**Hand-over after customer visit: 12-port wall patch panel**

The customer supplies installers who wire small offices. They need a wall-mounted 12-port Category 5e patch panel with its wall bracket, which joins twelve fixed four-pair cables to twelve RJ45 sockets. They expect 50,000 a year.

**Must fit**
- Plugs to IEC 60603-7; solid wires of 22 to 26 AWG, punched down with a standard 110 tool.
- The 89D wall pattern, 4 mm screws. Seen from the wall side, from the centre (x right, y up, mm): (-118, 0), (118, 0), (-115.5, 31.5), (118.5, -30). The last two are already in the wall when the bracket is hung on them.

**Size and mass**
- At most 280 mm long and 55 mm deep from the wall; it goes into shallow cabinets.
- At most 400 g, bracket included; it often hangs on plasterboard plugs.

**Use**
- One person punches the wires at the wall, with about 100 N on the tool and nothing else to rest the panel on.
- In service the fixed cables are out of sight behind the panel.
- The panel comes off the wall by hand, without tools, with at most 25 N from any finger.
- A faulty port can be repaired with a screwdriver, without scrapping the whole panel.
- Ports can be written on. The wire colour code is in sight during wiring.

**Loads**
- 75 N pull on any one cord, 20 N push on any plug, 30 N of hanging cords and cables.

**Electrical and environment**
- Category 5e up to 100 MHz. Power over Ethernet, up to 0.96 A a pair.
- Indoors, -10 to 60 °C. Plastics to UL 94 V-0, labels excepted.

**Price**
- Factory cost of at most 9 euros, packed. Processes and suppliers are open.

## Design

**What the cord, the tool and the wall ask for**

Twelve ports with eight wires each make 96 separate paths. Three loads shape the structure: 75 N outward on one cord, 100 N inward at a wire, and 30 N downward. The tool acts only during wiring, so the panel may sit differently then.

**1. Two punch rows, back to back with the ports**

The wire contacts stand 3.81 mm apart. One row would be 96 × 3.81 = 366 mm long, against a limit of 280 mm. Two rows of 48 take 183 mm.

The sockets go on the front of the circuit board and the punch rows on its back, which hides the cables. A separate punch board would make soldering easier. But a second 1.6 mm board and an 8.5 mm socket strip would bring the depth from 48 to 58 mm, over the limit. One board carries both.

**2. Two six-port modules**

A single twelve-port board would be lost with one bad port. Twelve separately cased ports would need twelve boards and covers, which the 9 euro aim doesn't favour. Two identical modules need two of each, and two screws free either one.

**3. The panel clips in backwards for wiring**

A hinge along one long edge would also give access. The far punch row would then lie 29.5 + 13.7 = 43 mm from the hinge, and 100 N there puts 4.3 N·m on the hinge and its stop. Instead, the panel's plate fits the bracket either way round. Reversed, it shows its punch rows to the room and passes the tool's force straight into six posts.

**4. A flanged steel plate**

With a pull at the innermost port, 20 mm from the centre, and catches at ±102 mm, each 12 mm strip beside a module window takes about 22 N × 82 mm = 1.8 N·m.
- Flat, 1.5 mm: 1,840 / 4.5 mm³ = about 410 MPa. Mild steel yields.
- Flat, 3 mm: about 100 MPa, but some 70 g more, which brings 360 g to 430 g, over the limit.
- 1.5 mm with edge flanges 8 mm high overall: 1,840 / 24 mm³ = about 77 MPa.

The flanged DC01 plate wins. It is stamped, bent and powder-coated.

**5. Catches that rest unbent**

The bracket is one ABS V0 moulding with four latch arms, which saves separate clips. Each arm bends over 23 mm, and its hook laps the plate by 1.6 mm. With the arm about 2.65 mm thick at its root, the strain is 1.5 × 2.65 × 1.6 / 23.25² = 1.2 %, and the finger force is about 15 N with a stiff root.

With nothing hanging on the panel the arms are free, since a bent ABS arm would creep at 60 °C. Six tongues in the plate's slots take up the weight. They have 0.15 mm of play on each side and the arms have 0.2 mm, so the tongues touch first. The end posts fall away by 2 mm beyond the arms, so that one end of the plate can be lifted before the other.

**6. How a cord's pull reaches the plate**

The plug's latch holds behind two catches in the jack housing. Their roots see 75 / (2 × 2.2 × 2.4) = 7 MPa in shear. The housing's shoulders lap the carrier's bezel by 0.9 mm above and below. Two ribs above and two below each jack brace the bezel. The carrier's flanges lap the back of the plate by 1.2 mm.

Housings are PBT-GF30 V0, which takes the heat of soldering. Carriers and rear covers are ABS V0.

**7. Jack contacts of bronze wire**

Eight 0.5 mm square phosphor bronze springs stand in a moulded PC insert. Each carries 0.48 A. A 37 mm spring has about 17 mΩ, so it makes 0.48² × 0.017 = 4 mW. Stainless wire would make about six times as much. The odd and even rows stand 2.55 mm apart to counter the crosstalk of their legs, and comb capacitors in the board's copper, still to be drawn, must deal with the rest.

**8. Forks pressed, not soldered**

The fork tails come out on the board's socket side, where the jacks keep a solder wave away. Each tail is therefore a needle eye 2.1 mm wide and 0.8 mm thick. A 2.0 mm hole takes only 1.83 mm at that thickness, so the eye must close by about 0.27 mm. This also saves a second soldering pass, which serves the cost aim.

The fork's 0.18 mm slit is narrower than the thinnest copper, 0.40 mm. I estimate 20 N on 24 AWG wire, still to be tested.

**Made how, at 50,000 a year**
- Bracket: injection moulded, with a slide from each end under hooks and ears.
- Carriers, covers and wire blocks: injection moulded with a straight pull, so drafted and without undercuts.
- Jack housings: cored from both ends, with one slide for the roof's snap tab.
- Inserts: moulded round the springs; the parting steps from row to row.
- Forks: progressive stamping from 0.8 mm phosphor bronze, then tin. Relief and eye are up to 0.8 mm wide, as much as the strip is thick.
- Springs: formed from wire, gold-plated.
- Boards: 1.6 mm FR4, drilled and plated.
- Wiring labels and write-on strips: die-cut PET film.
- Bought: four M3 × 20 clinch standoffs and four M3 × 8 pan screws.

**Put together in this order**
1. Clinch the standoffs into the plate, then coat it with their threads masked.
2. Mould each insert round its springs and snap it into a housing.
3. Peg six jacks to a board and wave solder them. Their joints lie on the punch side, so this comes before the blocks.
4. Press eight forks into each block, then six blocks into the board.
5. Lay each carrier in its window from behind, then the loaded board, then the cover. Drive two screws.
6. Stick on the wiring labels and write-on strips.
7. Snap on the bracket.

**Check against the brief**
- Twelve ports, 96 paths: the sockets, 96 springs and 96 forks are there; the copper tracks that join them have still to be drawn.
- Plugs and wires: the socket follows the standard's sizes; fit to be tested with gauges and with 22 and 26 AWG wire, punched down with a 110 tool.
- Wall pattern: met, with 4.5 mm holes and 5.4 mm open slots.
- Length and depth: met, 254 mm and 48 mm with the hooks.
- Mass: met, 360 g.
- Punching at the wall, 100 N: to be tested. The board rests on the carrier's rim about 2 mm outside each row.
- Cables out of sight: met from the front; the bracket's long sides are partly open.
- Off by hand: no tool needed; about 15 N an arm by calculation, to be tested.
- Repair: not fully met. It takes two screws a module, but all six of its cables must first be pulled off, then punched down again with a 110 tool. The customer has yet to be asked whether that will do; if not, the jacks must plug into the board instead of being soldered, so that the wires can stay on it.
- Writing: met, by a strip above the ports.
- Colour code: a label between the punch rows has room for it, in sight during wiring; its print is still to be drawn.
- 75 N pull: to be tested. A pull at an end port puts about 36 N on each near hook and bends its arm outward by about 0.6 mm. With 30 N hanging as well, I estimate that 0.5 mm of lap remains. This is the weakest point, and the price of a catch that fingers can open. The lap must also be worked out for the softer ABS at 60 °C; if too little is left, the hooks must reach further, within 25 N a finger.
- 20 N push: to be tested. Board and cover give by about 0.5 mm.
- 30 N hanging: to be tested; I estimate that the plate sinks 0.9 mm. That may use up the arms' 0.2 mm of play, so the lower arms could then carry some load and creep in heat. Their share has to be calculated before release; if it is too much, the arms need more play and the hooks as much more reach.
- Category 5e: to be tested. The comb capacitors may need trimming on the first boards.
- Power over Ethernet: to be tested for the whole path.
- -10 to 60 °C: to be tested.
- V-0: specified for the moulded plastics; certificates must still show it at their thinnest walls, and for the FR4.
- Cost: not costed; quotes must be set against the 9 euros before release. Two shared modules, pressed forks and moulded-on latches serve it.

Two more points stay open. 22 AWG wire may set the fork beams a little; if 26 AWG then sits loose in them, the beams must be reshaped. And a six-position phone plug overbends the outer two jack springs; if the customer, still to be asked, expects such plugs, the springs must change to bear them.

design.py (build123d, millimetres) builds the pieces and their assembly, and ends with product, the parts list, where each made piece names the folder of its shop programs. Its other words: bodies: what moves as one, the first standing still; joins: how the copies of a body hold; joints: a tree, each at 0 in the pose drawn; after: joints that move first; holds_by: the pair that keeps a setting, or hand, or load; stops: copies that meet at the end of a range; order: each copy with the way it comes from, and how far; show: about six seconds of the product at work; stands: false if it is held, hung or bolted down; mounted: what a wall, door or bench holds; comes_out: pulls right out; limbs: a latch, tab or flap that bends as part of its piece; yearly: how many are made in a year; spec: the ratings, loads, sizes and flows of such a product; tools: tool points with their payload.

FILE: design.py
"""Wall-mount 12-port Cat5e patch panel on an 89D bracket. In every piece but the fork, z runs from the ports toward the wall."""
from math import cos, isclose, radians, sin, tan

from build123d import *


DRAFT, ROOT_R = 0.6, 0.5
SIDES = (-1, 1)
FROM_LOW_Y = (Align.CENTER, Align.MIN)

# Bracket, 89D pattern; it hangs by its slots on two 4 mm wall screws, and two more in its eyes take the pull of the cords
LENGTH, WALL_Z = 254, 47
FRAME_W, FRAME_T, FRAME_R, RAIL_H = 46.4, 2.5, 2, 5.5
OPENING_L, OPENING_W = 238, 38
EYE_X, EYE_D, EYE_HOLE = 118, 11, 4.5
BAR_X, BAR_W, BAR_HOLE_Y, SMALL_HOLE = 92, 8.5, 9.5, 2.5
BRACE_X, BRACE_HOLE_Y, BRACE_ANGLE = 15, 10, 32.5
EAR_L, EAR_Y, EAR_ROOT_R = 18, 41, 1
EAR_T, EAR_RIM, EAR_SEAT_Y = 4.4, 2, 25.5
GUSSET_X, GUSSET_Y, GUSSET_Z, GUSSET_L, GUSSET_H = 107, 28, 44, 6, 10
SLOT_W, SLOT_ALONG, SLOT_ACROSS = 5.4, (-115.5, 31.5), (118.5, -30)
POST_Y, POST_T, POST_ENDS, POST_SLOPES = 22.8, 3.5, (80, 126), (10, 3)
POST_RELIEF = 2  # an end post falls away beyond its arm, so that the plate's far end can be lifted
TONGUE_XS, TONGUE_Y, TONGUE_L, TONGUE_T, TONGUE_LEAD, TONGUE_TAPER = (-91.5, 0, 91.5), 21, 7, 2.1, 1, 30
END_RIB_X, END_RIB_T, END_RIB_H, ARCH_W, CABLE_WAY = 125, 3, 10, 36, 20
ARM_X, ARM_W, ARM_Y, ARM_T, SHOULDER_R = 102, 11.5, 28.5, 2.9, 5
ARM_ROOT_Z, ARM_WEB = 26, 2
RAIL_Z, ARM_MID_Y = WALL_Z - RAIL_H, ARM_Y - ARM_T / 2
HOOK_LAP, HOOK_LAND, HOOK_ANGLE, HOOK_PLAY, ARM_TIP_Z, ARM_LEAD = 1.6, 0.4, 35, 0.25, -1, 1.4
SPREAD = 5  # degrees that an arm bends to free the plate

# Plate, with a notch for each latch arm and a flange between the notches
PLATE_W, PLATE_T, PLATE_Z, PLATE_R = 59, 1.5, 3, 0.8
NOTCH_W, NOTCH_Y = 12, 25.4
LIP_H, LIP_R, LIP_SLANT, TONGUE_SLOT_L, TONGUE_SLOT_W = 8, 1.5, 3, 8, 2.4
LIP_X, LIP_Y = ARM_X - NOTCH_W / 2, PLATE_W / 2 - PLATE_T - LIP_R
PLATE_BACK, HOOK_Z = PLATE_Z + PLATE_T, PLATE_Z - HOOK_PLAY

# Six-port module
MODULE_X, SCREW_X = 56, 51
PORTS, PORT_PITCH = 6, 14.4  # leaves 6 mm from a window's edge to the axis of its clinch standoff
STANDOFF_D, STANDOFF_L, SCREW_D, SCREW_L, SCREW_HOLE = 4.2, 20, 3, 8, 3.4
CARRIER_L, CARRIER_W, CARRIER_R, END_WALL, SIDE_WALL, BEZEL_T = 89.4, 34.4, 1.5, 1.4, 1.6, 2
FLANGE_L, FLANGE_W, RIB_T, RIB_H, WINDOW_PLAY, JACK_PLAY, TAIL_ROOM = 84, 1.5, 1.2, 12, 0.3, 0.1, 3
STRIP_L, STRIP_W, STRIP_R, STRIP_Y, STRIP_RECESS = 84, 5, 1, 13.4, 0.3
BOARD_L, BOARD_W, BOARD_T, BOARD_R = 99, 34.4, 1.6, 1
LUGS_L, LUGS_W, FORK_HOLE, SPRING_HOLE, PEG_HOLE = 110, 10, 2, 0.9, 1.8
BOARD_Z = PLATE_Z + STANDOFF_L
BOARD_TOP = BOARD_Z + BOARD_T
COVER_L, COVER_W, COVER_H, COVER_R = 91, 20.6, 8.4, 1
PAD_L, PAD_H, SEAT_W = 10, 6.6, 7.2
COVER_WALL, SEAT_T = 1.5, 1.5
TIE_L, TIE_W, TIE_Y, PAD_X = 5, 1.8, 6.8, (COVER_L + PAD_L) / 2
LABEL_L, LABEL_W, LABEL_R, FILM_T = 68.5, 18.4, 2, 0.15

# RJ45 jack to IEC 60603-7; z runs in from its face
MOUTH_W, MOUTH_H, LATCH_W, NECK_W, CATCH_Z, PIN_PITCH = 11.9, 6.8, 6.3, 4.06, 2.4, 1.02
LATCH_Y, NECK_Y, STOP_Z, NOSE_Z, PIN_ROOM_W = -5, -7.2, 8.9, 11.4, 8.6
JACK_W, JACK_H, JACK_Y, FACE_H, FACE_T, JACK_WALL = 14.2, 21, 1, 19, 1.6, 1.2  # the housing's middle lies JACK_Y above the mouth's
END_WALL_Y, HOLLOW_W, HOLLOW_Y = 3, 11.4, -6.8
COMB_SLOT, COMB_H, COMB_LEAD, COMB_LAND = 0.6, 1.15, 0.25, 0.1
PEG_D, PEG_L, PEG_X, PEG_Y, PEG_LEAD = 1.9, 1.5, 5, -8.1, 0.3
INSERT_W, INSERT_T, INSERT_Z, INSERT_PLAY = 10.4, 4.4, 16, 0.05
BARB_W, BARB_L, BARB_H, BARB_Z, BARB_PLAY, TAB_W, TAB_Z, TAB_SLIT = 2.4, 2, 0.55, 20.5, 0.1, 5, 11, 1
COMB_Z, TAIL_Z = NOSE_Z + JACK_WALL, BOARD_TOP + 1.2

# Jack springs of square wire; each presses a plug's blade with 1 to 1.9 N
WIRE, HAIRPIN_Z, LEG_ANGLE, LEG_Y, LEG_Z, LEG_END_Z = 0.5, 2.3, 20, 2.2, 8, 13.4
ODD_R, EVEN_R = 1.3, 2.8  # the rows stand so far apart that they cancel the legs' inductive crosstalk
PRELOAD = {ODD_R: 2.7, EVEN_R: 3.9}  # degrees that a free spring stands wider open than on the comb

# 110 block for 22 to 26 AWG; z runs up from the board
ROW_Y, BLOCKS, BLOCK_PITCH, WAYS, FORK_PITCH = 13.7, 3, 31, 8, 3.81
BLOCK_L, BASE_W, BASE_H, TEETH_W, TIP_CHAMFER = 30.8, 6.4, 9.5, 5.6, 1
HIGH_TOOTH, LOW_TOOTH, WIRE_SLOT, WIRE_Z, THROAT_Z, LEAD_W, WELL_D = 17, 16, 1, 11, 14.5, 2.4, 2.3
PINCH_SLOT, PINCH_T, POCKET_W, BEAM_ROOM, FORK_PLAY = 0.7, 0.7, 3.3, 2.8, 0.04
FORK_W, FORK_TIP_W, FORK_T, FORK_TIP_Z = 3.1, 1.9, 0.8, 13.8
RELIEF_Z, SLIT_Z, VEE_Z, VEE_W, RELIEF_W = 6, 10.2, 12.6, 1.2, 0.8
SLIT_W = 0.18  # the slit is sheared, then opened by a coin at its root; the coin's dent is left off
FOOT_W, FORK_BARB_ZS, FORK_BARB_L, FORK_BITE = 2.8, (1.2, 3.6), 1.4, 0.1
TAIL_W, TAIL_TIP_W, TAIL_TAPER_Z, TAIL_END = 2.1, 1.2, -1.1, -3.8  # needle eye, pressed into the board
TAIL_EYE_ZS, TAIL_EYE_WS, TAIL_EYE_RS = (-2.5, -1, 2.4), (0.3, 0.8, 0.8), (0.15, 5, 0.35)  # it runs from the nose up into the foot, so that its legs give all along the hole


def spaced(count, pitch):
    return [(i - (count - 1) / 2) * pitch for i in range(count)]


def mirrored(half):
    return half + [(-x, *rest) for x, *rest in half[::-1]]


def leg_y(z):
    """The height of the middle of a jack spring's free leg."""
    return LEG_Y - (z - LEG_Z) * tan(radians(LEG_ANGLE))


def leg_start(radius):
    """The z at which a jack spring's hairpin ends in its free leg."""
    return HAIRPIN_Z + radius * (1 - sin(radians(LEG_ANGLE)))


ROWS = {radius: leg_y(leg_start(radius)) + radius * (1 + cos(radians(LEG_ANGLE))) for radius in (ODD_R, EVEN_R)}
INSERT_Y = sum(ROWS.values()) / 2
PINS = {n: (x, ROWS[ODD_R if n % 2 else EVEN_R]) for n, x in enumerate(spaced(8, PIN_PITCH)[::-1], 1)}
PEG_PLACES = [(side * PEG_X, PEG_Y) for side in SIDES]
PORT_PLACES = [(x, -JACK_Y) for x in spaced(PORTS, PORT_PITCH)[::-1]]
FORK_XS = spaced(WAYS, FORK_PITCH)
BLOCK_PLACES = [(x, side * ROW_Y) for side in SIDES for x in spaced(BLOCKS, BLOCK_PITCH)]
SCREW_PLACES = [(side * SCREW_X, 0) for side in SIDES]
TONGUE_PLACES = [(x, side * TONGUE_Y) for side in SIDES for x in TONGUE_XS]


def ease(depth):
    """How much wider a drafted pocket is at its mouth than at its floor."""
    return 2 * depth * tan(radians(DRAFT))


def arm_blank():
    """The drafted bar from which a latch arm is shaped."""
    with BuildPart() as bar:
        with BuildSketch(Plane.XY.offset(WALL_Z)):
            with Locations((ARM_X, POST_Y - POST_T / 2)):
                Rectangle(ARM_W, ARM_Y - POST_Y + POST_T / 2, align=FROM_LOW_Y)
        extrude(amount=ARM_TIP_Z - WALL_Z)
        draft(bar.faces().filter_by(Axis.Z, reverse=True), Plane.XY.offset(WALL_Z), -DRAFT)
    return bar.part


def arm_gap():
    """The room behind a latch arm and the hollow of its root, both open toward the bracket's end"""
    low_y, high_y = POST_Y - POST_T * 0.6, ARM_Y - ARM_T
    with BuildPart() as gap:
        for web, low_z, high_z in ((0, HOOK_Z, ARM_ROOT_Z), (ARM_WEB, ARM_ROOT_Z + ARM_WEB, RAIL_Z)):
            with BuildSketch(Plane.YZ.offset(ARM_X - ARM_W / 2 + web)):
                with Locations((low_y, low_z)):
                    Rectangle(high_y - low_y, high_z - low_z, align=Align.MIN)
            extrude(amount=LENGTH / 2 - ARM_X + ARM_W - web, taper=-DRAFT)
    return gap.part


def leg():
    """A latch arm with its hook, and the end post inside it."""
    tip_y, land_z = NOTCH_Y - HOOK_LAP, HOOK_Z - HOOK_LAND
    ramp = [(NOTCH_Y + ARM_LEAD, ARM_TIP_Z), (NOTCH_Y, land_z - HOOK_LAP / tan(radians(HOOK_ANGLE))), (tip_y, land_z)]
    bar, gap, root = arm_blank(), arm_gap(), Plane.XY.offset(WALL_Z - EAR_T)
    with BuildPart() as post:
        with BuildSketch(root):
            Polygon(*[(x, POST_Y - POST_T) for x in POST_ENDS], *[(x, POST_Y - ease(x - ARM_X) / 2) for x in POST_ENDS[::-1]], align=None)
        extrude(amount=PLATE_BACK - root.origin.Z)
        for end, slope in zip((0, -1), POST_SLOPES):
            draft(post.faces().sort_by(Axis.X)[end], root, -slope)
        draft(post.faces().sort_by(SortBy.AREA)[-2:], root, -DRAFT)
        with BuildSketch(Plane.XZ):
            Polygon((ARM_X, PLATE_BACK), (POST_ENDS[1], PLATE_BACK), (POST_ENDS[1], PLATE_BACK + POST_RELIEF), align=None)
        extrude(amount=-ARM_Y, mode=Mode.SUBTRACT)
    with BuildPart() as part:
        add(bar)
        fillet(part.edges().filter_by(Axis.X).group_by(Axis.Z)[-1].sort_by(Axis.Y)[-1], SHOULDER_R)
        chamfer(part.edges().filter_by(Axis.Y).group_by(Axis.Z)[0], ARM_LEAD)
        add(gap, mode=Mode.SUBTRACT)
        with BuildSketch(Plane.YZ):
            Polygon((0, ARM_TIP_Z), *ramp, (tip_y, PLATE_Z), (0, PLATE_Z), align=None)
        extrude(amount=LENGTH / 2, mode=Mode.SUBTRACT)
        add(post.part)
    return part.part


def gusset():
    """Carries a leg's bending into the ear beside it"""
    toe_x, foot_z = -GUSSET_X - GUSSET_L, GUSSET_Z - GUSSET_H
    with BuildPart() as part:
        with BuildSketch(Plane.XY.offset(GUSSET_Z)):
            with Locations((-GUSSET_X, POST_Y)):
                Rectangle(GUSSET_L, GUSSET_Y - POST_Y, align=(Align.MAX, Align.MIN))
        extrude(amount=-GUSSET_H, taper=DRAFT)
        with BuildSketch(Plane.XZ):
            Polygon((-GUSSET_X, foot_z), (toe_x, foot_z), (toe_x, RAIL_Z), align=None)
        extrude(amount=-ARM_Y, mode=Mode.SUBTRACT)
    return part.part


def make_bracket():
    rise = tan(radians(BRACE_ANGLE))
    waist_y, near, far = BAR_W / 2 / cos(radians(BRACE_ANGLE)), BRACE_X - BAR_W / 2, BRACE_X + BAR_W / 2
    with BuildSketch() as brace:
        Polygon((0, 0), (waist_y / rise, 0), (far, far * rise - waist_y), (far, FRAME_W), (near, FRAME_W), (near, near * rise + waist_y), (0, waist_y), align=None)
        fillet(brace.vertices().group_by(Axis.X)[-1].sort_by(Axis.Y)[0], FRAME_R)
        mirror(about=Plane.XZ)
        mirror(about=Plane.YZ)
    corner, gap, stay = leg(), arm_gap(), gusset()
    with BuildPart() as bracket:
        # frame, with slotted ears at opposite corners and a rail along each side
        with BuildSketch(Plane.XY.offset(WALL_Z)) as outline:
            Rectangle(LENGTH, FRAME_W)
            with PolarLocations(0, 2), Locations((-LENGTH / 2, 0)):
                Rectangle(EAR_L, EAR_Y, align=Align.MIN)
            for centre, turn in ((SLOT_ALONG, 180), (SLOT_ACROSS, -90)):
                with Locations(Pos(centre) * Rot(Z=turn) * Pos(EAR_L / 2, 0)):
                    SlotCenterToCenter(EAR_L, SLOT_W, mode=Mode.SUBTRACT)
            fillet([v for v in outline.vertices() if isclose(abs(v.Y), EAR_Y) or isclose(abs(v.X), LENGTH / 2)], FRAME_R)
            fillet([v for v in outline.vertices() if isclose(abs(v.X), LENGTH / 2 - EAR_L) and isclose(abs(v.Y), FRAME_W / 2)], EAR_ROOT_R)
        extrude(amount=-RAIL_H, taper=DRAFT)
        with BuildSketch(Plane.XY.offset(RAIL_Z)):
            with PolarLocations(0, 2), Locations((-LENGTH / 2 - EAR_RIM, EAR_SEAT_Y)):
                Rectangle(EAR_L, EAR_Y, align=Align.MIN)
        extrude(amount=RAIL_H - EAR_T, mode=Mode.SUBTRACT)
        with BuildSketch(Plane.XY.offset(RAIL_Z)):
            Rectangle(2 * LENGTH, OPENING_W + ease(RAIL_H - FRAME_T))
        extrude(amount=RAIL_H - FRAME_T, taper=DRAFT, mode=Mode.SUBTRACT)
        # openings between eyes, crossbars and X brace
        with BuildSketch(Plane.XY.offset(WALL_Z)):
            Rectangle(OPENING_L, OPENING_W)
            add(brace.sketch, mode=Mode.SUBTRACT)
            with GridLocations(2 * BAR_X, 0, 2, 1):
                Rectangle(BAR_W, FRAME_W, mode=Mode.SUBTRACT)
            with GridLocations(2 * EYE_X, 0, 2, 1):
                Circle(EYE_D / 2, mode=Mode.SUBTRACT)
                Circle(EYE_HOLE / 2)
            for x, y in ((BAR_X, BAR_HOLE_Y), (BRACE_X, BRACE_HOLE_Y)):
                with GridLocations(2 * x, 2 * y, 2, 2):
                    Circle(SMALL_HOLE / 2)
        extrude(amount=-FRAME_T, mode=Mode.SUBTRACT)
        # middle posts and the four legs; the hollow of a leg runs on under its ear
        with BuildSketch(Plane.XY.offset(RAIL_Z)):
            with GridLocations(0, 2 * POST_Y - POST_T, 1, 2):
                Rectangle(2 * far, POST_T)
        extrude(amount=PLATE_BACK - RAIL_Z, taper=DRAFT)
        with PolarLocations(0, 2):
            add(stay)
            add(gap.mirror(Plane.XZ), mode=Mode.SUBTRACT)
            add([corner, corner.mirror(Plane.XZ)])
        # an arched rib under each end bar ties the end posts together and lets the cables pass
        with BuildSketch(Plane.XY.offset(WALL_Z - FRAME_T)):
            with GridLocations(2 * END_RIB_X, 0, 2, 1):
                Rectangle(END_RIB_T, 2 * POST_Y - POST_T)
        extrude(amount=FRAME_T - END_RIB_H, taper=DRAFT)
        with BuildSketch(Plane.YZ):
            Polygon(*mirrored([(ARCH_W / 2, WALL_Z - END_RIB_H), (CABLE_WAY / 2, RAIL_Z)]), align=None)
        extrude(amount=LENGTH / 2, both=True, mode=Mode.SUBTRACT)
        # a tongue on each post enters the plate and takes the weight of panel and cords off the latch arms
        for z, height, taper in ((PLATE_BACK, PLATE_T, 0), (PLATE_Z, TONGUE_LEAD, TONGUE_TAPER)):
            with BuildSketch(Plane.XY.offset(z)):
                with Locations(TONGUE_PLACES):
                    SlotOverall(TONGUE_L, TONGUE_T)
            extrude(amount=-height, taper=taper)
    return bracket.part


def make_plate():
    with BuildPart() as plate:
        with BuildSketch() as flat:
            Rectangle(LENGTH, PLATE_W)
            with GridLocations(2 * ARM_X, 2 * NOTCH_Y + PLATE_W, 2, 2):
                Rectangle(NOTCH_W, PLATE_W, mode=Mode.SUBTRACT)
            with GridLocations(0, 2 * LIP_Y + PLATE_W, 1, 2):
                Rectangle(2 * ARM_X, PLATE_W, mode=Mode.SUBTRACT)
            fillet([v for v in flat.vertices() if not isclose(abs(v.Y), LIP_Y)], PLATE_R)
        extrude(amount=PLATE_T)
        # flanges, bent toward the wall, with slanted ends
        with BuildSketch(Plane.YZ):
            with Locations((0, LIP_H)):
                RectangleRounded(PLATE_W, 2 * LIP_H, LIP_R + PLATE_T)
                RectangleRounded(PLATE_W - 2 * PLATE_T, 2 * (LIP_H - PLATE_T), LIP_R, mode=Mode.SUBTRACT)
                Rectangle(PLATE_W, LIP_H, align=FROM_LOW_Y, mode=Mode.SUBTRACT)
        extrude(amount=LIP_X, both=True)
        with BuildSketch(Plane.XZ):
            Polygon((LIP_X, LIP_R + PLATE_T), (LIP_X, LIP_H), (LIP_X - LIP_SLANT, LIP_H), align=None)
            mirror(about=Plane.YZ)
        extrude(amount=PLATE_W, both=True, mode=Mode.SUBTRACT)
        with BuildSketch():
            with GridLocations(2 * MODULE_X, 0, 2, 1):
                RectangleRounded(CARRIER_L + 2 * WINDOW_PLAY, CARRIER_W + 2 * WINDOW_PLAY, CARRIER_R)
                with Locations(SCREW_PLACES):
                    Circle(STANDOFF_D / 2)
            with Locations(TONGUE_PLACES):
                SlotOverall(TONGUE_SLOT_L, TONGUE_SLOT_W)
        extrude(amount=PLATE_T, mode=Mode.SUBTRACT)
    return plate.part


def make_carrier():
    """A tray whose floor is the bezel; its flanges lie on the plate and its rim bears the board"""
    inner_l, inner_w, depth = CARRIER_L - 2 * END_WALL, CARRIER_W - 2 * SIDE_WALL, BOARD_Z - BEZEL_T
    rib_l = (CARRIER_W - SIDE_WALL - JACK_H) / 2
    with BuildPart() as carrier:
        for height in (-PLATE_BACK, BOARD_Z - PLATE_BACK):
            with BuildSketch(Plane.XY.offset(PLATE_BACK)):
                RectangleRounded(CARRIER_L, CARRIER_W, CARRIER_R)
            extrude(amount=height, taper=DRAFT)
        with BuildSketch(Plane.XY.offset(PLATE_BACK)):
            RectangleRounded(FLANGE_L, CARRIER_W + 2 * FLANGE_W, CARRIER_R)
        extrude(amount=BEZEL_T, taper=DRAFT)
        with BuildSketch(Plane.XY.offset(BOARD_Z)):
            Rectangle(inner_l + ease(depth), inner_w + ease(depth))
        extrude(amount=-depth, taper=DRAFT, mode=Mode.SUBTRACT)
        fillet(carrier.edges(Select.LAST).group_by(Axis.Z)[0].sort_by(SortBy.LENGTH)[-2:], ROOT_R)
        # ribs that centre the jacks and brace the bezel, the opening for their faces, the recess for the write-on strip
        with BuildSketch(Plane.XY.offset(BEZEL_T)):
            with GridLocations(PORT_PITCH / 2, JACK_H + 2 * JACK_PLAY + rib_l, 2 * PORTS, 2):
                Rectangle(RIB_T, rib_l)
        extrude(amount=RIB_H, taper=DRAFT)
        with BuildSketch():
            Rectangle(inner_l, FACE_H + 2 * JACK_PLAY)
        extrude(amount=BEZEL_T, mode=Mode.SUBTRACT)
        with BuildSketch():
            with Locations((0, STRIP_Y)):
                RectangleRounded(STRIP_L + 2 * STRIP_RECESS, STRIP_W + 2 * STRIP_RECESS, STRIP_R)
        extrude(amount=STRIP_RECESS, mode=Mode.SUBTRACT)
        # notches in the end walls clear the last forks' tails
        with BuildSketch(Plane.XY.offset(BOARD_Z)):
            with GridLocations(0, 2 * ROW_Y, 1, 2):
                Rectangle(CARRIER_L, TAIL_ROOM)
        extrude(amount=-TAIL_ROOM, mode=Mode.SUBTRACT)
    return carrier.part


def plug_room():
    """The RJ45 cavity, of the standard's size at the plug's stop: mouth, latch slots and room for the plug's nose"""
    with BuildPart() as room:
        for width, depth in ((MOUTH_W + ease(STOP_Z), STOP_Z), (PIN_ROOM_W, NOSE_Z)):
            with BuildSketch():
                Rectangle(width, MOUTH_H + ease(STOP_Z))
            extrude(amount=depth, taper=DRAFT)
        with BuildSketch():
            for width, y in ((LATCH_W, LATCH_Y), (NECK_W, NECK_Y)):
                with Locations((0, y)):
                    Rectangle(width, -y, align=FROM_LOW_Y)
        extrude(amount=CATCH_Z)
    return room.part


def tab_cuts():
    """Two slits free a tab in the housing's roof, and the insert's barb snaps into its window"""
    with BuildPart() as cuts:
        with BuildSketch(Plane.XZ.offset(-INSERT_Y - INSERT_T / 2)):
            with Locations((0, TAB_Z)), GridLocations(TAB_W + TAB_SLIT, 0, 2, 1):
                Rectangle(TAB_SLIT, BOARD_Z - TAB_Z, align=FROM_LOW_Y)
            with Locations((0, BARB_Z - BARB_L / 2)):
                Rectangle(BARB_W + 2 * BARB_PLAY, BARB_L + 2 * BARB_PLAY)
        extrude(amount=-2 * JACK_WALL)
    return cuts.part

def make_jack_housing():
    """One RJ45 socket, pegged to the board and trapped by the bezel"""
    slot_y, roof_y = (INSERT_Y + side * (INSERT_T / 2 + INSERT_PLAY) for side in SIDES)
    slope = radians(LEG_ANGLE)
    with BuildPart() as jack:
        for height, depth in ((FACE_H, -BEZEL_T), (JACK_H, BOARD_Z - BEZEL_T)):
            with BuildSketch(Plane.XY.offset(BEZEL_T)):
                with Locations((0, JACK_Y)):
                    RectangleRounded(JACK_W, height, ROOT_R)
            extrude(amount=depth, taper=DRAFT)
        add(plug_room(), mode=Mode.SUBTRACT)
        # open to the rear: room behind the catches, room for the springs, the insert's slot, the hollow back
        for width, y0, y1, z in (
            (LATCH_W, NECK_Y, -END_WALL_Y, CATCH_Z),
            (PIN_ROOM_W, END_WALL_Y, roof_y - ease(INSERT_Z - FACE_T) / 2, FACE_T),
            (INSERT_W + 2 * INSERT_PLAY, slot_y, roof_y, INSERT_Z),
            (HOLLOW_W, HOLLOW_Y, slot_y - JACK_WALL, COMB_Z),
        ):
            with BuildSketch(Plane.XY.offset(BOARD_Z)):
                with Locations((0, (y0 + y1) / 2)):
                    Rectangle(width + ease(BOARD_Z - z), y1 - y0 + ease(BOARD_Z - z))
            extrude(amount=z - BOARD_Z, taper=DRAFT, mode=Mode.SUBTRACT)
        add(tab_cuts(), mode=Mode.SUBTRACT)
        # a comb slopes with the springs' legs and preloads them; its pointed teeth keep the lifted tips apart
        with BuildSketch(Plane.XY.offset(COMB_Z)):
            with Locations((0, leg_y(COMB_Z) - WIRE / 2 / cos(slope))):
                with GridLocations(PIN_PITCH, 0, len(PINS), 1):
                    Polygon(*mirrored([(COMB_SLOT / 2, 0), (COMB_SLOT / 2, COMB_H - COMB_LEAD), ((PIN_PITCH - COMB_LAND) / 2, COMB_H)]), align=None)
                with Locations((0, COMB_H)):
                    Rectangle(PIN_ROOM_W, END_WALL_Y - COMB_H, align=FROM_LOW_Y)
        extrude(amount=JACK_WALL / cos(slope), dir=(0, sin(slope), -cos(slope)), mode=Mode.SUBTRACT)
        # press pegs
        with BuildSketch(Plane.XY.offset(BOARD_Z)):
            with Locations(PEG_PLACES):
                Circle(PEG_D / 2)
        extrude(amount=PEG_L)
        chamfer(jack.edges().group_by(Axis.Z)[-1], PEG_LEAD)
    return jack.part


def make_insert():
    """Moulded round the shanks of a jack's eight springs, with a barb that snaps into the housing"""
    top_y = INSERT_Y + INSERT_T / 2
    with BuildPart() as insert:
        for side in SIDES:
            with BuildSketch(Plane.XZ.offset(-INSERT_Y)):
                with Locations((0, INSERT_Z)):
                    Rectangle(INSERT_W, BOARD_Z - INSERT_Z, align=FROM_LOW_Y)
            extrude(amount=side * INSERT_T / 2, taper=DRAFT)
        with BuildSketch(Plane.YZ):
            Polygon((top_y, BARB_Z - BARB_L), (top_y + BARB_H, BARB_Z - BARB_L / 4), (top_y + BARB_H, BARB_Z), (top_y, BARB_Z), align=None)
        extrude(amount=BARB_W / 2, both=True)
        with BuildSketch():
            with Locations(list(PINS.values())):
                Rectangle(WIRE, WIRE)
        extrude(amount=BOARD_Z, mode=Mode.SUBTRACT)
    return insert.part


def spring_lengths(radius):
    """The straight shank and the free leg of a jack spring."""
    return TAIL_Z - HAIRPIN_Z - radius, (LEG_END_Z - leg_start(radius)) / cos(radians(LEG_ANGLE))


def make_spring(radius):
    """A jack contact: its tail stands in the board, its free leg slopes across the plug's way"""
    shank_l, leg_l = spring_lengths(radius)
    with BuildPart() as spring:
        with BuildLine() as path:
            shank = Line((ROWS[radius], TAIL_Z), (ROWS[radius], TAIL_Z - shank_l))
            hairpin = JernArc(shank @ 1, shank % 1, radius, LEG_ANGLE - 180)
            PolarLine(hairpin @ 1, leg_l, direction=hairpin % 1)
        with BuildSketch(Plane.XY.offset(TAIL_Z)):
            with Locations((0, ROWS[radius])):
                Rectangle(WIRE, WIRE)
        sweep(path=Plane.YZ * path.wire())
    return spring.part


def make_odd_spring():
    return make_spring(ODD_R)


def make_even_spring():
    return make_spring(EVEN_R)


def board_outline():
    with BuildSketch() as outline:
        Rectangle(BOARD_L, BOARD_W)
        Rectangle(LUGS_L, LUGS_W)
        fillet(outline.vertices(), BOARD_R)
    return outline.sketch


def make_board():
    with BuildPart() as board:
        with BuildSketch():
            add(board_outline())
            with Locations(SCREW_PLACES):
                Circle(SCREW_HOLE / 2, mode=Mode.SUBTRACT)
            with Locations(BLOCK_PLACES), GridLocations(FORK_PITCH, 0, WAYS, 1):
                Circle(FORK_HOLE / 2, mode=Mode.SUBTRACT)
            with Locations(PORT_PLACES):
                with Locations(list(PINS.values())):
                    Circle(SPRING_HOLE / 2, mode=Mode.SUBTRACT)
                with Locations(PEG_PLACES):
                    Circle(PEG_HOLE / 2, mode=Mode.SUBTRACT)
        extrude(amount=BOARD_T)
    return board.part


def make_block():
    depth = HIGH_TOOTH - BASE_H
    with BuildPart() as block:
        for width, height in ((BASE_W, BASE_H), (TEETH_W, HIGH_TOOTH)):
            with BuildSketch():
                Rectangle(BLOCK_L, width)
            extrude(amount=height, taper=DRAFT)
        chamfer(block.edges().filter_by(Axis.X).group_by(Axis.Z)[-1], TIP_CHAMFER)
        # wire slots, whose lips pinch the insulation at both faces, with a high tooth inside each pair and a low one between pairs
        for slot, reach in ((WIRE_SLOT, TEETH_W / 2 - PINCH_T), (PINCH_SLOT, BASE_W)):
            with BuildSketch(Plane.XZ):
                with GridLocations(FORK_PITCH, 0, WAYS, 1):
                    Polygon(*mirrored([((slot - ease(THROAT_Z - WIRE_Z)) / 2, WIRE_Z), (slot / 2, THROAT_Z), (LEAD_W / 2, HIGH_TOOTH)]), align=None)
                with Locations([(x, LOW_TOOTH) for x in spaced(WAYS // 2 + 1, 2 * FORK_PITCH)]):
                    Rectangle(FORK_PITCH, HIGH_TOOTH, align=FROM_LOW_Y)
            extrude(amount=reach, both=True, mode=Mode.SUBTRACT)
        # in each slot a well for the punch tool and room for the fork's beams; a pocket from below for its foot
        with Locations([(x, 0, BASE_H) for x in FORK_XS]):
            Cone((WELL_D - ease(depth)) / 2, WELL_D / 2, depth, align=(Align.CENTER, Align.CENTER, Align.MIN), mode=Mode.SUBTRACT)
        for z, width in ((HIGH_TOOTH, BEAM_ROOM + ease(depth)), (0, POCKET_W)):
            with BuildSketch(Plane.XY.offset(z)):
                with GridLocations(FORK_PITCH, 0, WAYS, 1):
                    Rectangle(width, FORK_T + FORK_PLAY + ease(abs(BASE_H - z)))
            extrude(amount=BASE_H - z, taper=DRAFT, mode=Mode.SUBTRACT)
    return block.part


FORK_BARBS = [point for z in FORK_BARB_ZS for point in ((FOOT_W / 2, z), ((POCKET_W - ease(z)) / 2 + FORK_BITE, z), (FOOT_W / 2, z + FORK_BARB_L))]
FORK_SIDE = [(TAIL_TIP_W / 2, TAIL_END), (TAIL_W / 2, TAIL_TAPER_Z), (TAIL_W / 2, 0), (FOOT_W / 2, 0), *FORK_BARBS[:-1],
             (FORK_W / 2, FORK_BARBS[-1][1]), (FORK_W / 2, RELIEF_Z), (FORK_TIP_W / 2, FORK_TIP_Z)]
FORK_SLIT = mirrored([(SLIT_W / 2, SLIT_Z - RELIEF_W), (SLIT_W / 2, VEE_Z), (VEE_W / 2, FORK_TIP_Z), (VEE_W / 2, FORK_TIP_Z + FORK_T)])
FORK_EYE = mirrored([(width / 2, z, radius) for width, z, radius in zip(TAIL_EYE_WS, TAIL_EYE_ZS, TAIL_EYE_RS)])


def make_fork():
    """Insulation displacement contact, drawn flat; its beams press 24 AWG copper with about 20 N"""
    with BuildPart() as fork:
        with BuildSketch():
            Polygon(*mirrored(FORK_SIDE), align=None)
            Polygon(*FORK_SLIT, align=None, mode=Mode.SUBTRACT)
            with Locations((0, (RELIEF_Z + SLIT_Z) / 2)):
                SlotOverall(SLIT_Z - RELIEF_Z, RELIEF_W, rotation=90, mode=Mode.SUBTRACT)
        extrude(amount=FORK_T)
        with BuildSketch() as eye:
            Polygon(*[(x, z) for x, z, radius in FORK_EYE], align=None)
            for z, radius in zip(TAIL_EYE_ZS, TAIL_EYE_RS):
                fillet([v for v in eye.vertices() if isclose(v.Y, z)], radius)
        extrude(amount=FORK_T, mode=Mode.SUBTRACT)
    return fork.part


def tie_ways():
    """Openings in the pads' inner walls: a cable tie runs from slot to slot over the screw's head"""
    with BuildPart() as ways:
        with BuildSketch():
            with GridLocations(2 * PAD_X, SEAT_W + 2 * COVER_WALL - 2 * ease(PAD_H), 2, 2):
                Rectangle(TIE_L + ease(PAD_H), 2 * COVER_WALL)
        extrude(amount=PAD_H - COVER_WALL, taper=DRAFT)
    return ways.part


def make_cover():
    """Lies between the rows, over the solder joints; each end has a screw seat between two slotted pads."""
    pad_w = (COVER_W - SEAT_W) / 2
    with BuildPart() as cover:
        for length, height in ((COVER_L, COVER_H), (COVER_L + 2 * PAD_L, PAD_H)):
            with BuildSketch():
                RectangleRounded(length, COVER_W, COVER_R)
            extrude(amount=height, taper=DRAFT)
        with BuildSketch(Plane.XY.offset(PAD_H)):
            with GridLocations(COVER_L + 2 * PAD_L, 0, 2, 1):
                Rectangle(2 * PAD_L + ease(PAD_H), SEAT_W)
        extrude(amount=SEAT_T - PAD_H, taper=DRAFT, mode=Mode.SUBTRACT)
        with BuildSketch():
            Rectangle(COVER_L - 2 * COVER_WALL, COVER_W - 2 * COVER_WALL)
        extrude(amount=COVER_H - COVER_WALL, taper=DRAFT, mode=Mode.SUBTRACT)
        fillet(cover.edges(Select.LAST).group_by(Axis.Z)[-1], ROOT_R)
        with BuildSketch():
            with GridLocations(2 * PAD_X - COVER_WALL, SEAT_W + pad_w, 2, 2):
                Rectangle(PAD_L - COVER_WALL, pad_w - 2 * COVER_WALL)
        extrude(amount=PAD_H - COVER_WALL, taper=DRAFT, mode=Mode.SUBTRACT)
        add(tie_ways(), mode=Mode.SUBTRACT)
        with BuildSketch():
            with GridLocations(2 * PAD_X, 2 * TIE_Y, 2, 2):
                Rectangle(TIE_L, TIE_W)
            with Locations(SCREW_PLACES):
                Circle(SCREW_HOLE / 2)
        extrude(amount=PAD_H, mode=Mode.SUBTRACT)
    return cover.part


def make_film(length, width, radius):
    with BuildPart() as film:
        with BuildSketch():
            RectangleRounded(length, width, radius)
        extrude(amount=FILM_T)
    return film.part


def make_label():
    return make_film(LABEL_L, LABEL_W, LABEL_R)


def make_strip():
    """Write-on field above the ports"""
    return make_film(STRIP_L, STRIP_W, STRIP_R)


def make_standoff():
    """M3 clinch standoff, tapped through; its head, which lies flush in the plate, is left off"""
    with BuildPart() as standoff:
        with BuildSketch():
            Circle(STANDOFF_D / 2)
            Circle(SCREW_D / 2, mode=Mode.SUBTRACT)
        extrude(amount=STANDOFF_L)
    return standoff.part


def make_screw():
    """ISO 7045 M3 pan head with a cross recess."""
    head_d, head_h = 5.6, 2.4
    with BuildPart() as screw:
        with BuildSketch():
            Circle(head_d / 2)
        extrude(amount=head_h)
        fillet(screw.edges().sort_by(Axis.Z)[-1], head_h / 2)
        with BuildSketch():
            Circle(SCREW_D / 2)
        extrude(amount=-SCREW_L)
        with BuildSketch(Plane.XY.offset(head_h)):
            Rectangle(SCREW_D, 0.7)
            Rectangle(0.7, SCREW_D)
        extrude(amount=-1.4, mode=Mode.SUBTRACT)
    return screw.part


if __name__ == "__main__":
    carrier, jack, insert, board, block, fork = make_carrier(), make_jack_housing(), make_insert(), make_board(), make_block(), make_fork()
    odd, even, cover, label, strip = make_odd_spring(), make_even_spring(), make_cover(), make_label(), make_strip()
    standoff, screw = make_standoff(), make_screw()
    upright = Pos(Z=EAR_Y) * Rot(X=90)
    modules = [upright * Pos(x, 0) for x in (MODULE_X, -MODULE_X)]
    ports = [module * Pos(x, y) for module in modules for x, y in PORT_PLACES]
    blocks = [module * Pos(x, y, BOARD_TOP) for module in modules for x, y in BLOCK_PLACES]
    screws = [module * Pos(x, y) for module in modules for x, y in SCREW_PLACES]
    assembly = Compound(children=[
        upright * make_bracket(),  # Bracket-1
        upright * Pos(Z=PLATE_Z) * make_plate(),  # Plate-1
        *[place * Pos(Z=PLATE_Z) * standoff for place in screws],  # Standoff
        *[module * carrier for module in modules],  # Carrier
        *[module * Pos(0, STRIP_Y, STRIP_RECESS - FILM_T) * strip for module in modules],  # Write-on strip
        *[port * jack for port in ports],  # Jack housing
        *[port * insert for port in ports],  # Contact insert
        *[port * Pos(x, 0) * odd for port in ports for x, y in PINS.values() if y < INSERT_Y],  # Odd jack contact
        *[port * Pos(x, 0) * even for port in ports for x, y in PINS.values() if y > INSERT_Y],  # Even jack contact
        *[module * Pos(Z=BOARD_Z) * board for module in modules],  # Circuit board
        *[place * block for place in blocks],  # Wire block
        *[place * Pos(x, FORK_T / 2) * Rot(X=90) * fork for place in blocks for x in FORK_XS],  # Fork contact
        *[module * Pos(Z=BOARD_TOP) * cover for module in modules],  # Rear cover
        *[module * Pos(Z=BOARD_TOP + COVER_H) * label for module in modules],  # Wiring label
        *[place * Pos(Z=BOARD_TOP + SEAT_T) * screw for place in screws],  # Module screw
    ])


REAR, FRONT, PATHS = [0, -1, 0], [0, 1, 0], len(PINS) * PORTS


def copies(piece, count, group=0):
    """The names of the group-th set of count copies of a piece."""
    return [f"{piece}-{group * count + i + 1}" for i in range(count)]


def springs(port):
    return copies("Odd jack contact", 4, port) + copies("Even jack contact", 4, port)


def jack_steps(port):
    """The insert is moulded round the springs and snapped into the housing."""
    return [{"group": f"jack {port + 1}", "steps": [
        {"put": springs(port)},
        {"put": copies("Contact insert", 1, port), "from": REAR, "travel": 12},
        {"put": copies("Jack housing", 1, port), "from": FRONT, "travel": 26}]},
        {"put": [f"@jack {port + 1}"], "from": FRONT, "travel": 10}]


def block_steps(block):
    return [{"group": f"block {block + 1}", "steps": [
        {"put": copies("Wire block", 1, block)},
        {"put": copies("Fork contact", WAYS, block), "from": FRONT, "travel": 16}]},
        {"put": [f"@block {block + 1}"], "from": REAR, "travel": 10}]


def board_steps(module):
    """The jacks are pegged on and wave soldered; then the loaded blocks are pressed in from the other face, by pins that bear on their forks."""
    return {"group": f"board {module + 1}", "steps": [
        {"put": copies("Circuit board", 1, module)},
        *[step for i in range(PORTS) for step in jack_steps(module * PORTS + i)],
        *[step for i in range(2 * BLOCKS) for step in block_steps(module * 2 * BLOCKS + i)]]}


ARM_REACH = ARM_MID_Y - FRAME_W / 2
LATCHES = {f"latch {i + 1}": signs for i, signs in enumerate((sx, sy) for sx in SIDES for sy in SIDES)}
COUNTS = {"Plate": 1, "Standoff": 4, "Carrier": 2, "Write-on strip": 2, "Jack housing": 2 * PORTS, "Contact insert": 2 * PORTS,
          "Odd jack contact": PATHS, "Even jack contact": PATHS, "Circuit board": 2, "Wire block": 4 * BLOCKS, "Fork contact": 2 * PATHS,
          "Rear cover": 2, "Wiring label": 2, "Module screw": 4}
product = {
    "name": "Wall-mount 12-port Cat5e patch panel",
    "yearly": 50000,
    "pieces": {
        "Bracket": {"folder": "bracket", "material": "ABS V0", "finish": "white plastic"},
        "Plate": {"folder": "plate", "material": "steel DC01", "finish": "#25262c paint"},
        "Carrier": {"folder": "carrier", "material": "ABS V0", "finish": "black plastic"},
        "Jack housing": {"folder": "jack_housing", "material": "PBT-GF30 V0", "finish": "black plastic"},
        "Contact insert": {"folder": "contact_insert", "material": "PC V0", "finish": "clear"},
        "Odd jack contact": {"folder": "odd_contact", "material": "phosphor bronze", "finish": "gold"},
        "Even jack contact": {"folder": "even_contact", "material": "phosphor bronze", "finish": "gold"},
        "Circuit board": {"folder": "board", "material": "FR4", "finish": "#7f8428 plastic"},
        "Wire block": {"folder": "wire_block", "material": "PC V0", "finish": "white plastic"},
        "Fork contact": {"folder": "fork_contact", "material": "phosphor bronze", "finish": "tin"},
        "Rear cover": {"folder": "rear_cover", "material": "ABS V0", "finish": "black plastic"},
        "Wiring label": {"folder": "wiring_label", "material": "PET", "finish": "#dcdde2 plastic"},
        "Write-on strip": {"folder": "write_on_strip", "material": "PET", "finish": "white plastic"},
        "Standoff": {"bought": f"STANDOFF M3x{STANDOFF_L}"},
        "Module screw": {"bought": f"ISO7045 M3x{SCREW_L}"},
    },
    "bodies": {"bracket": ["Bracket-1"], "panel": [name for piece, count in COUNTS.items() for name in copies(piece, count)]},
    "joins": [
        *[[name, "Plate-1", "press"] for name in copies("Standoff", 4)],  # clinched before the plate is coated, their threads masked
        *[[name, other, how] for i in range(2 * PORTS) for name in springs(i)
          for other, how in ((f"Contact insert-{i + 1}", "overmould"), (f"Circuit board-{i // PORTS + 1}", "solder"))],
        *[[f"Jack housing-{i + 1}", other, how] for i in range(2 * PORTS)
          for other, how in ((f"Contact insert-{i + 1}", "snap"), (f"Circuit board-{i // PORTS + 1}", "press"))],
        *[[name, other, "press"] for i in range(4 * BLOCKS) for name in copies("Fork contact", WAYS, i)
          for other in (f"Wire block-{i + 1}", f"Circuit board-{i // (2 * BLOCKS) + 1}")],
        *[[f"{film}-{n}", f"{base}-{n}", "glue"] for n in (1, 2) for film, base in (("Wiring label", "Rear cover"), ("Write-on strip", "Carrier"))],
    ],
    "limbs": [{"name": name, "of": "Bracket-1", "at": [sx * ARM_X, -ARM_ROOT_Z, EAR_Y + sy * ARM_MID_Y], "axis": [sy, 0, 0], "range": [0, SPREAD],
               "box": [[sx * ARM_X - ARM_W, sy * ARM_MID_Y - ARM_REACH, ARM_TIP_Z - 1], [sx * ARM_X + ARM_W, sy * ARM_MID_Y + ARM_REACH, ARM_ROOT_Z]]}
              for name, (sx, sy) in LATCHES.items()],
    # the panel also clips in reversed, blocks toward the room, while it is wired
    "joints": [{"name": "unclip", "type": "slide", "on": "bracket", "moves": "panel", "at": [0, -PLATE_Z, EAR_Y], "axis": FRONT, "range": [0, WALL_Z],
                "comes_out": True, "after": dict.fromkeys(LATCHES, SPREAD), "holds_by": ["Bracket-1", "Plate-1"]}],
    "stops": [{"joint": "unclip", "at": 0, "between": ["Plate-1", "Bracket-1"]}],
    "order": [
        {"put": ["Plate-1"]},
        {"put": copies("Standoff", 4), "from": FRONT, "travel": 22},
        {"put": copies("Carrier", 2), "from": REAR, "travel": 22},
        *[step for m in (0, 1) for step in (board_steps(m), {"put": [f"@board {m + 1}"], "from": REAR, "travel": 25})],
        {"put": copies("Rear cover", 2), "from": REAR, "travel": 20},
        {"put": copies("Module screw", 4), "from": REAR, "travel": 25},
        {"put": copies("Wiring label", 2), "from": REAR, "travel": 12},
        {"put": copies("Write-on strip", 2), "from": FRONT, "travel": 5},
        {"put": ["Bracket-1"], "from": REAR, "travel": WALL_Z},
    ],
    "show": [{"move": dict.fromkeys(LATCHES, SPREAD), "seconds": 0.8}, {"move": {"unclip": WALL_Z}, "seconds": 2.2},
             {"move": {"unclip": 0}, "seconds": 2.2}, {"move": dict.fromkeys(LATCHES, 0), "seconds": 0.8}],
    "stands": False,
    "mounted": ["Bracket-1"],  # the wall screws are the installer's
    "spec": {"mates": [["Jack housing-1", "RJ45 jack"]],
             "swap": {"pull": FRONT, "grip": "Plate-1", "release": "latch 1", "tools": False},  # all four arms are spread, one end after the other
             "amps": dict.fromkeys(("Odd jack contact-1", "Even jack contact-1", "Fork contact-1"), 0.5),  # power over Ethernet, 0.96 A a pair
             "loads": [{"on": "Jack housing-3", "newtons": 75, "way": FRONT},  # a pull on a cord
                       {"on": "Jack housing-4", "newtons": 20, "way": REAR},  # plugging in
                       {"on": "Plate-1", "newtons": 30, "way": [0, 0, -1]},  # hanging cords and cables
                       {"on": "Wire block-2", "newtons": 100, "way": FRONT}],
             "size": [LENGTH, WALL_Z - ARM_TIP_Z, 2 * EAR_Y], "grams": 360},
}
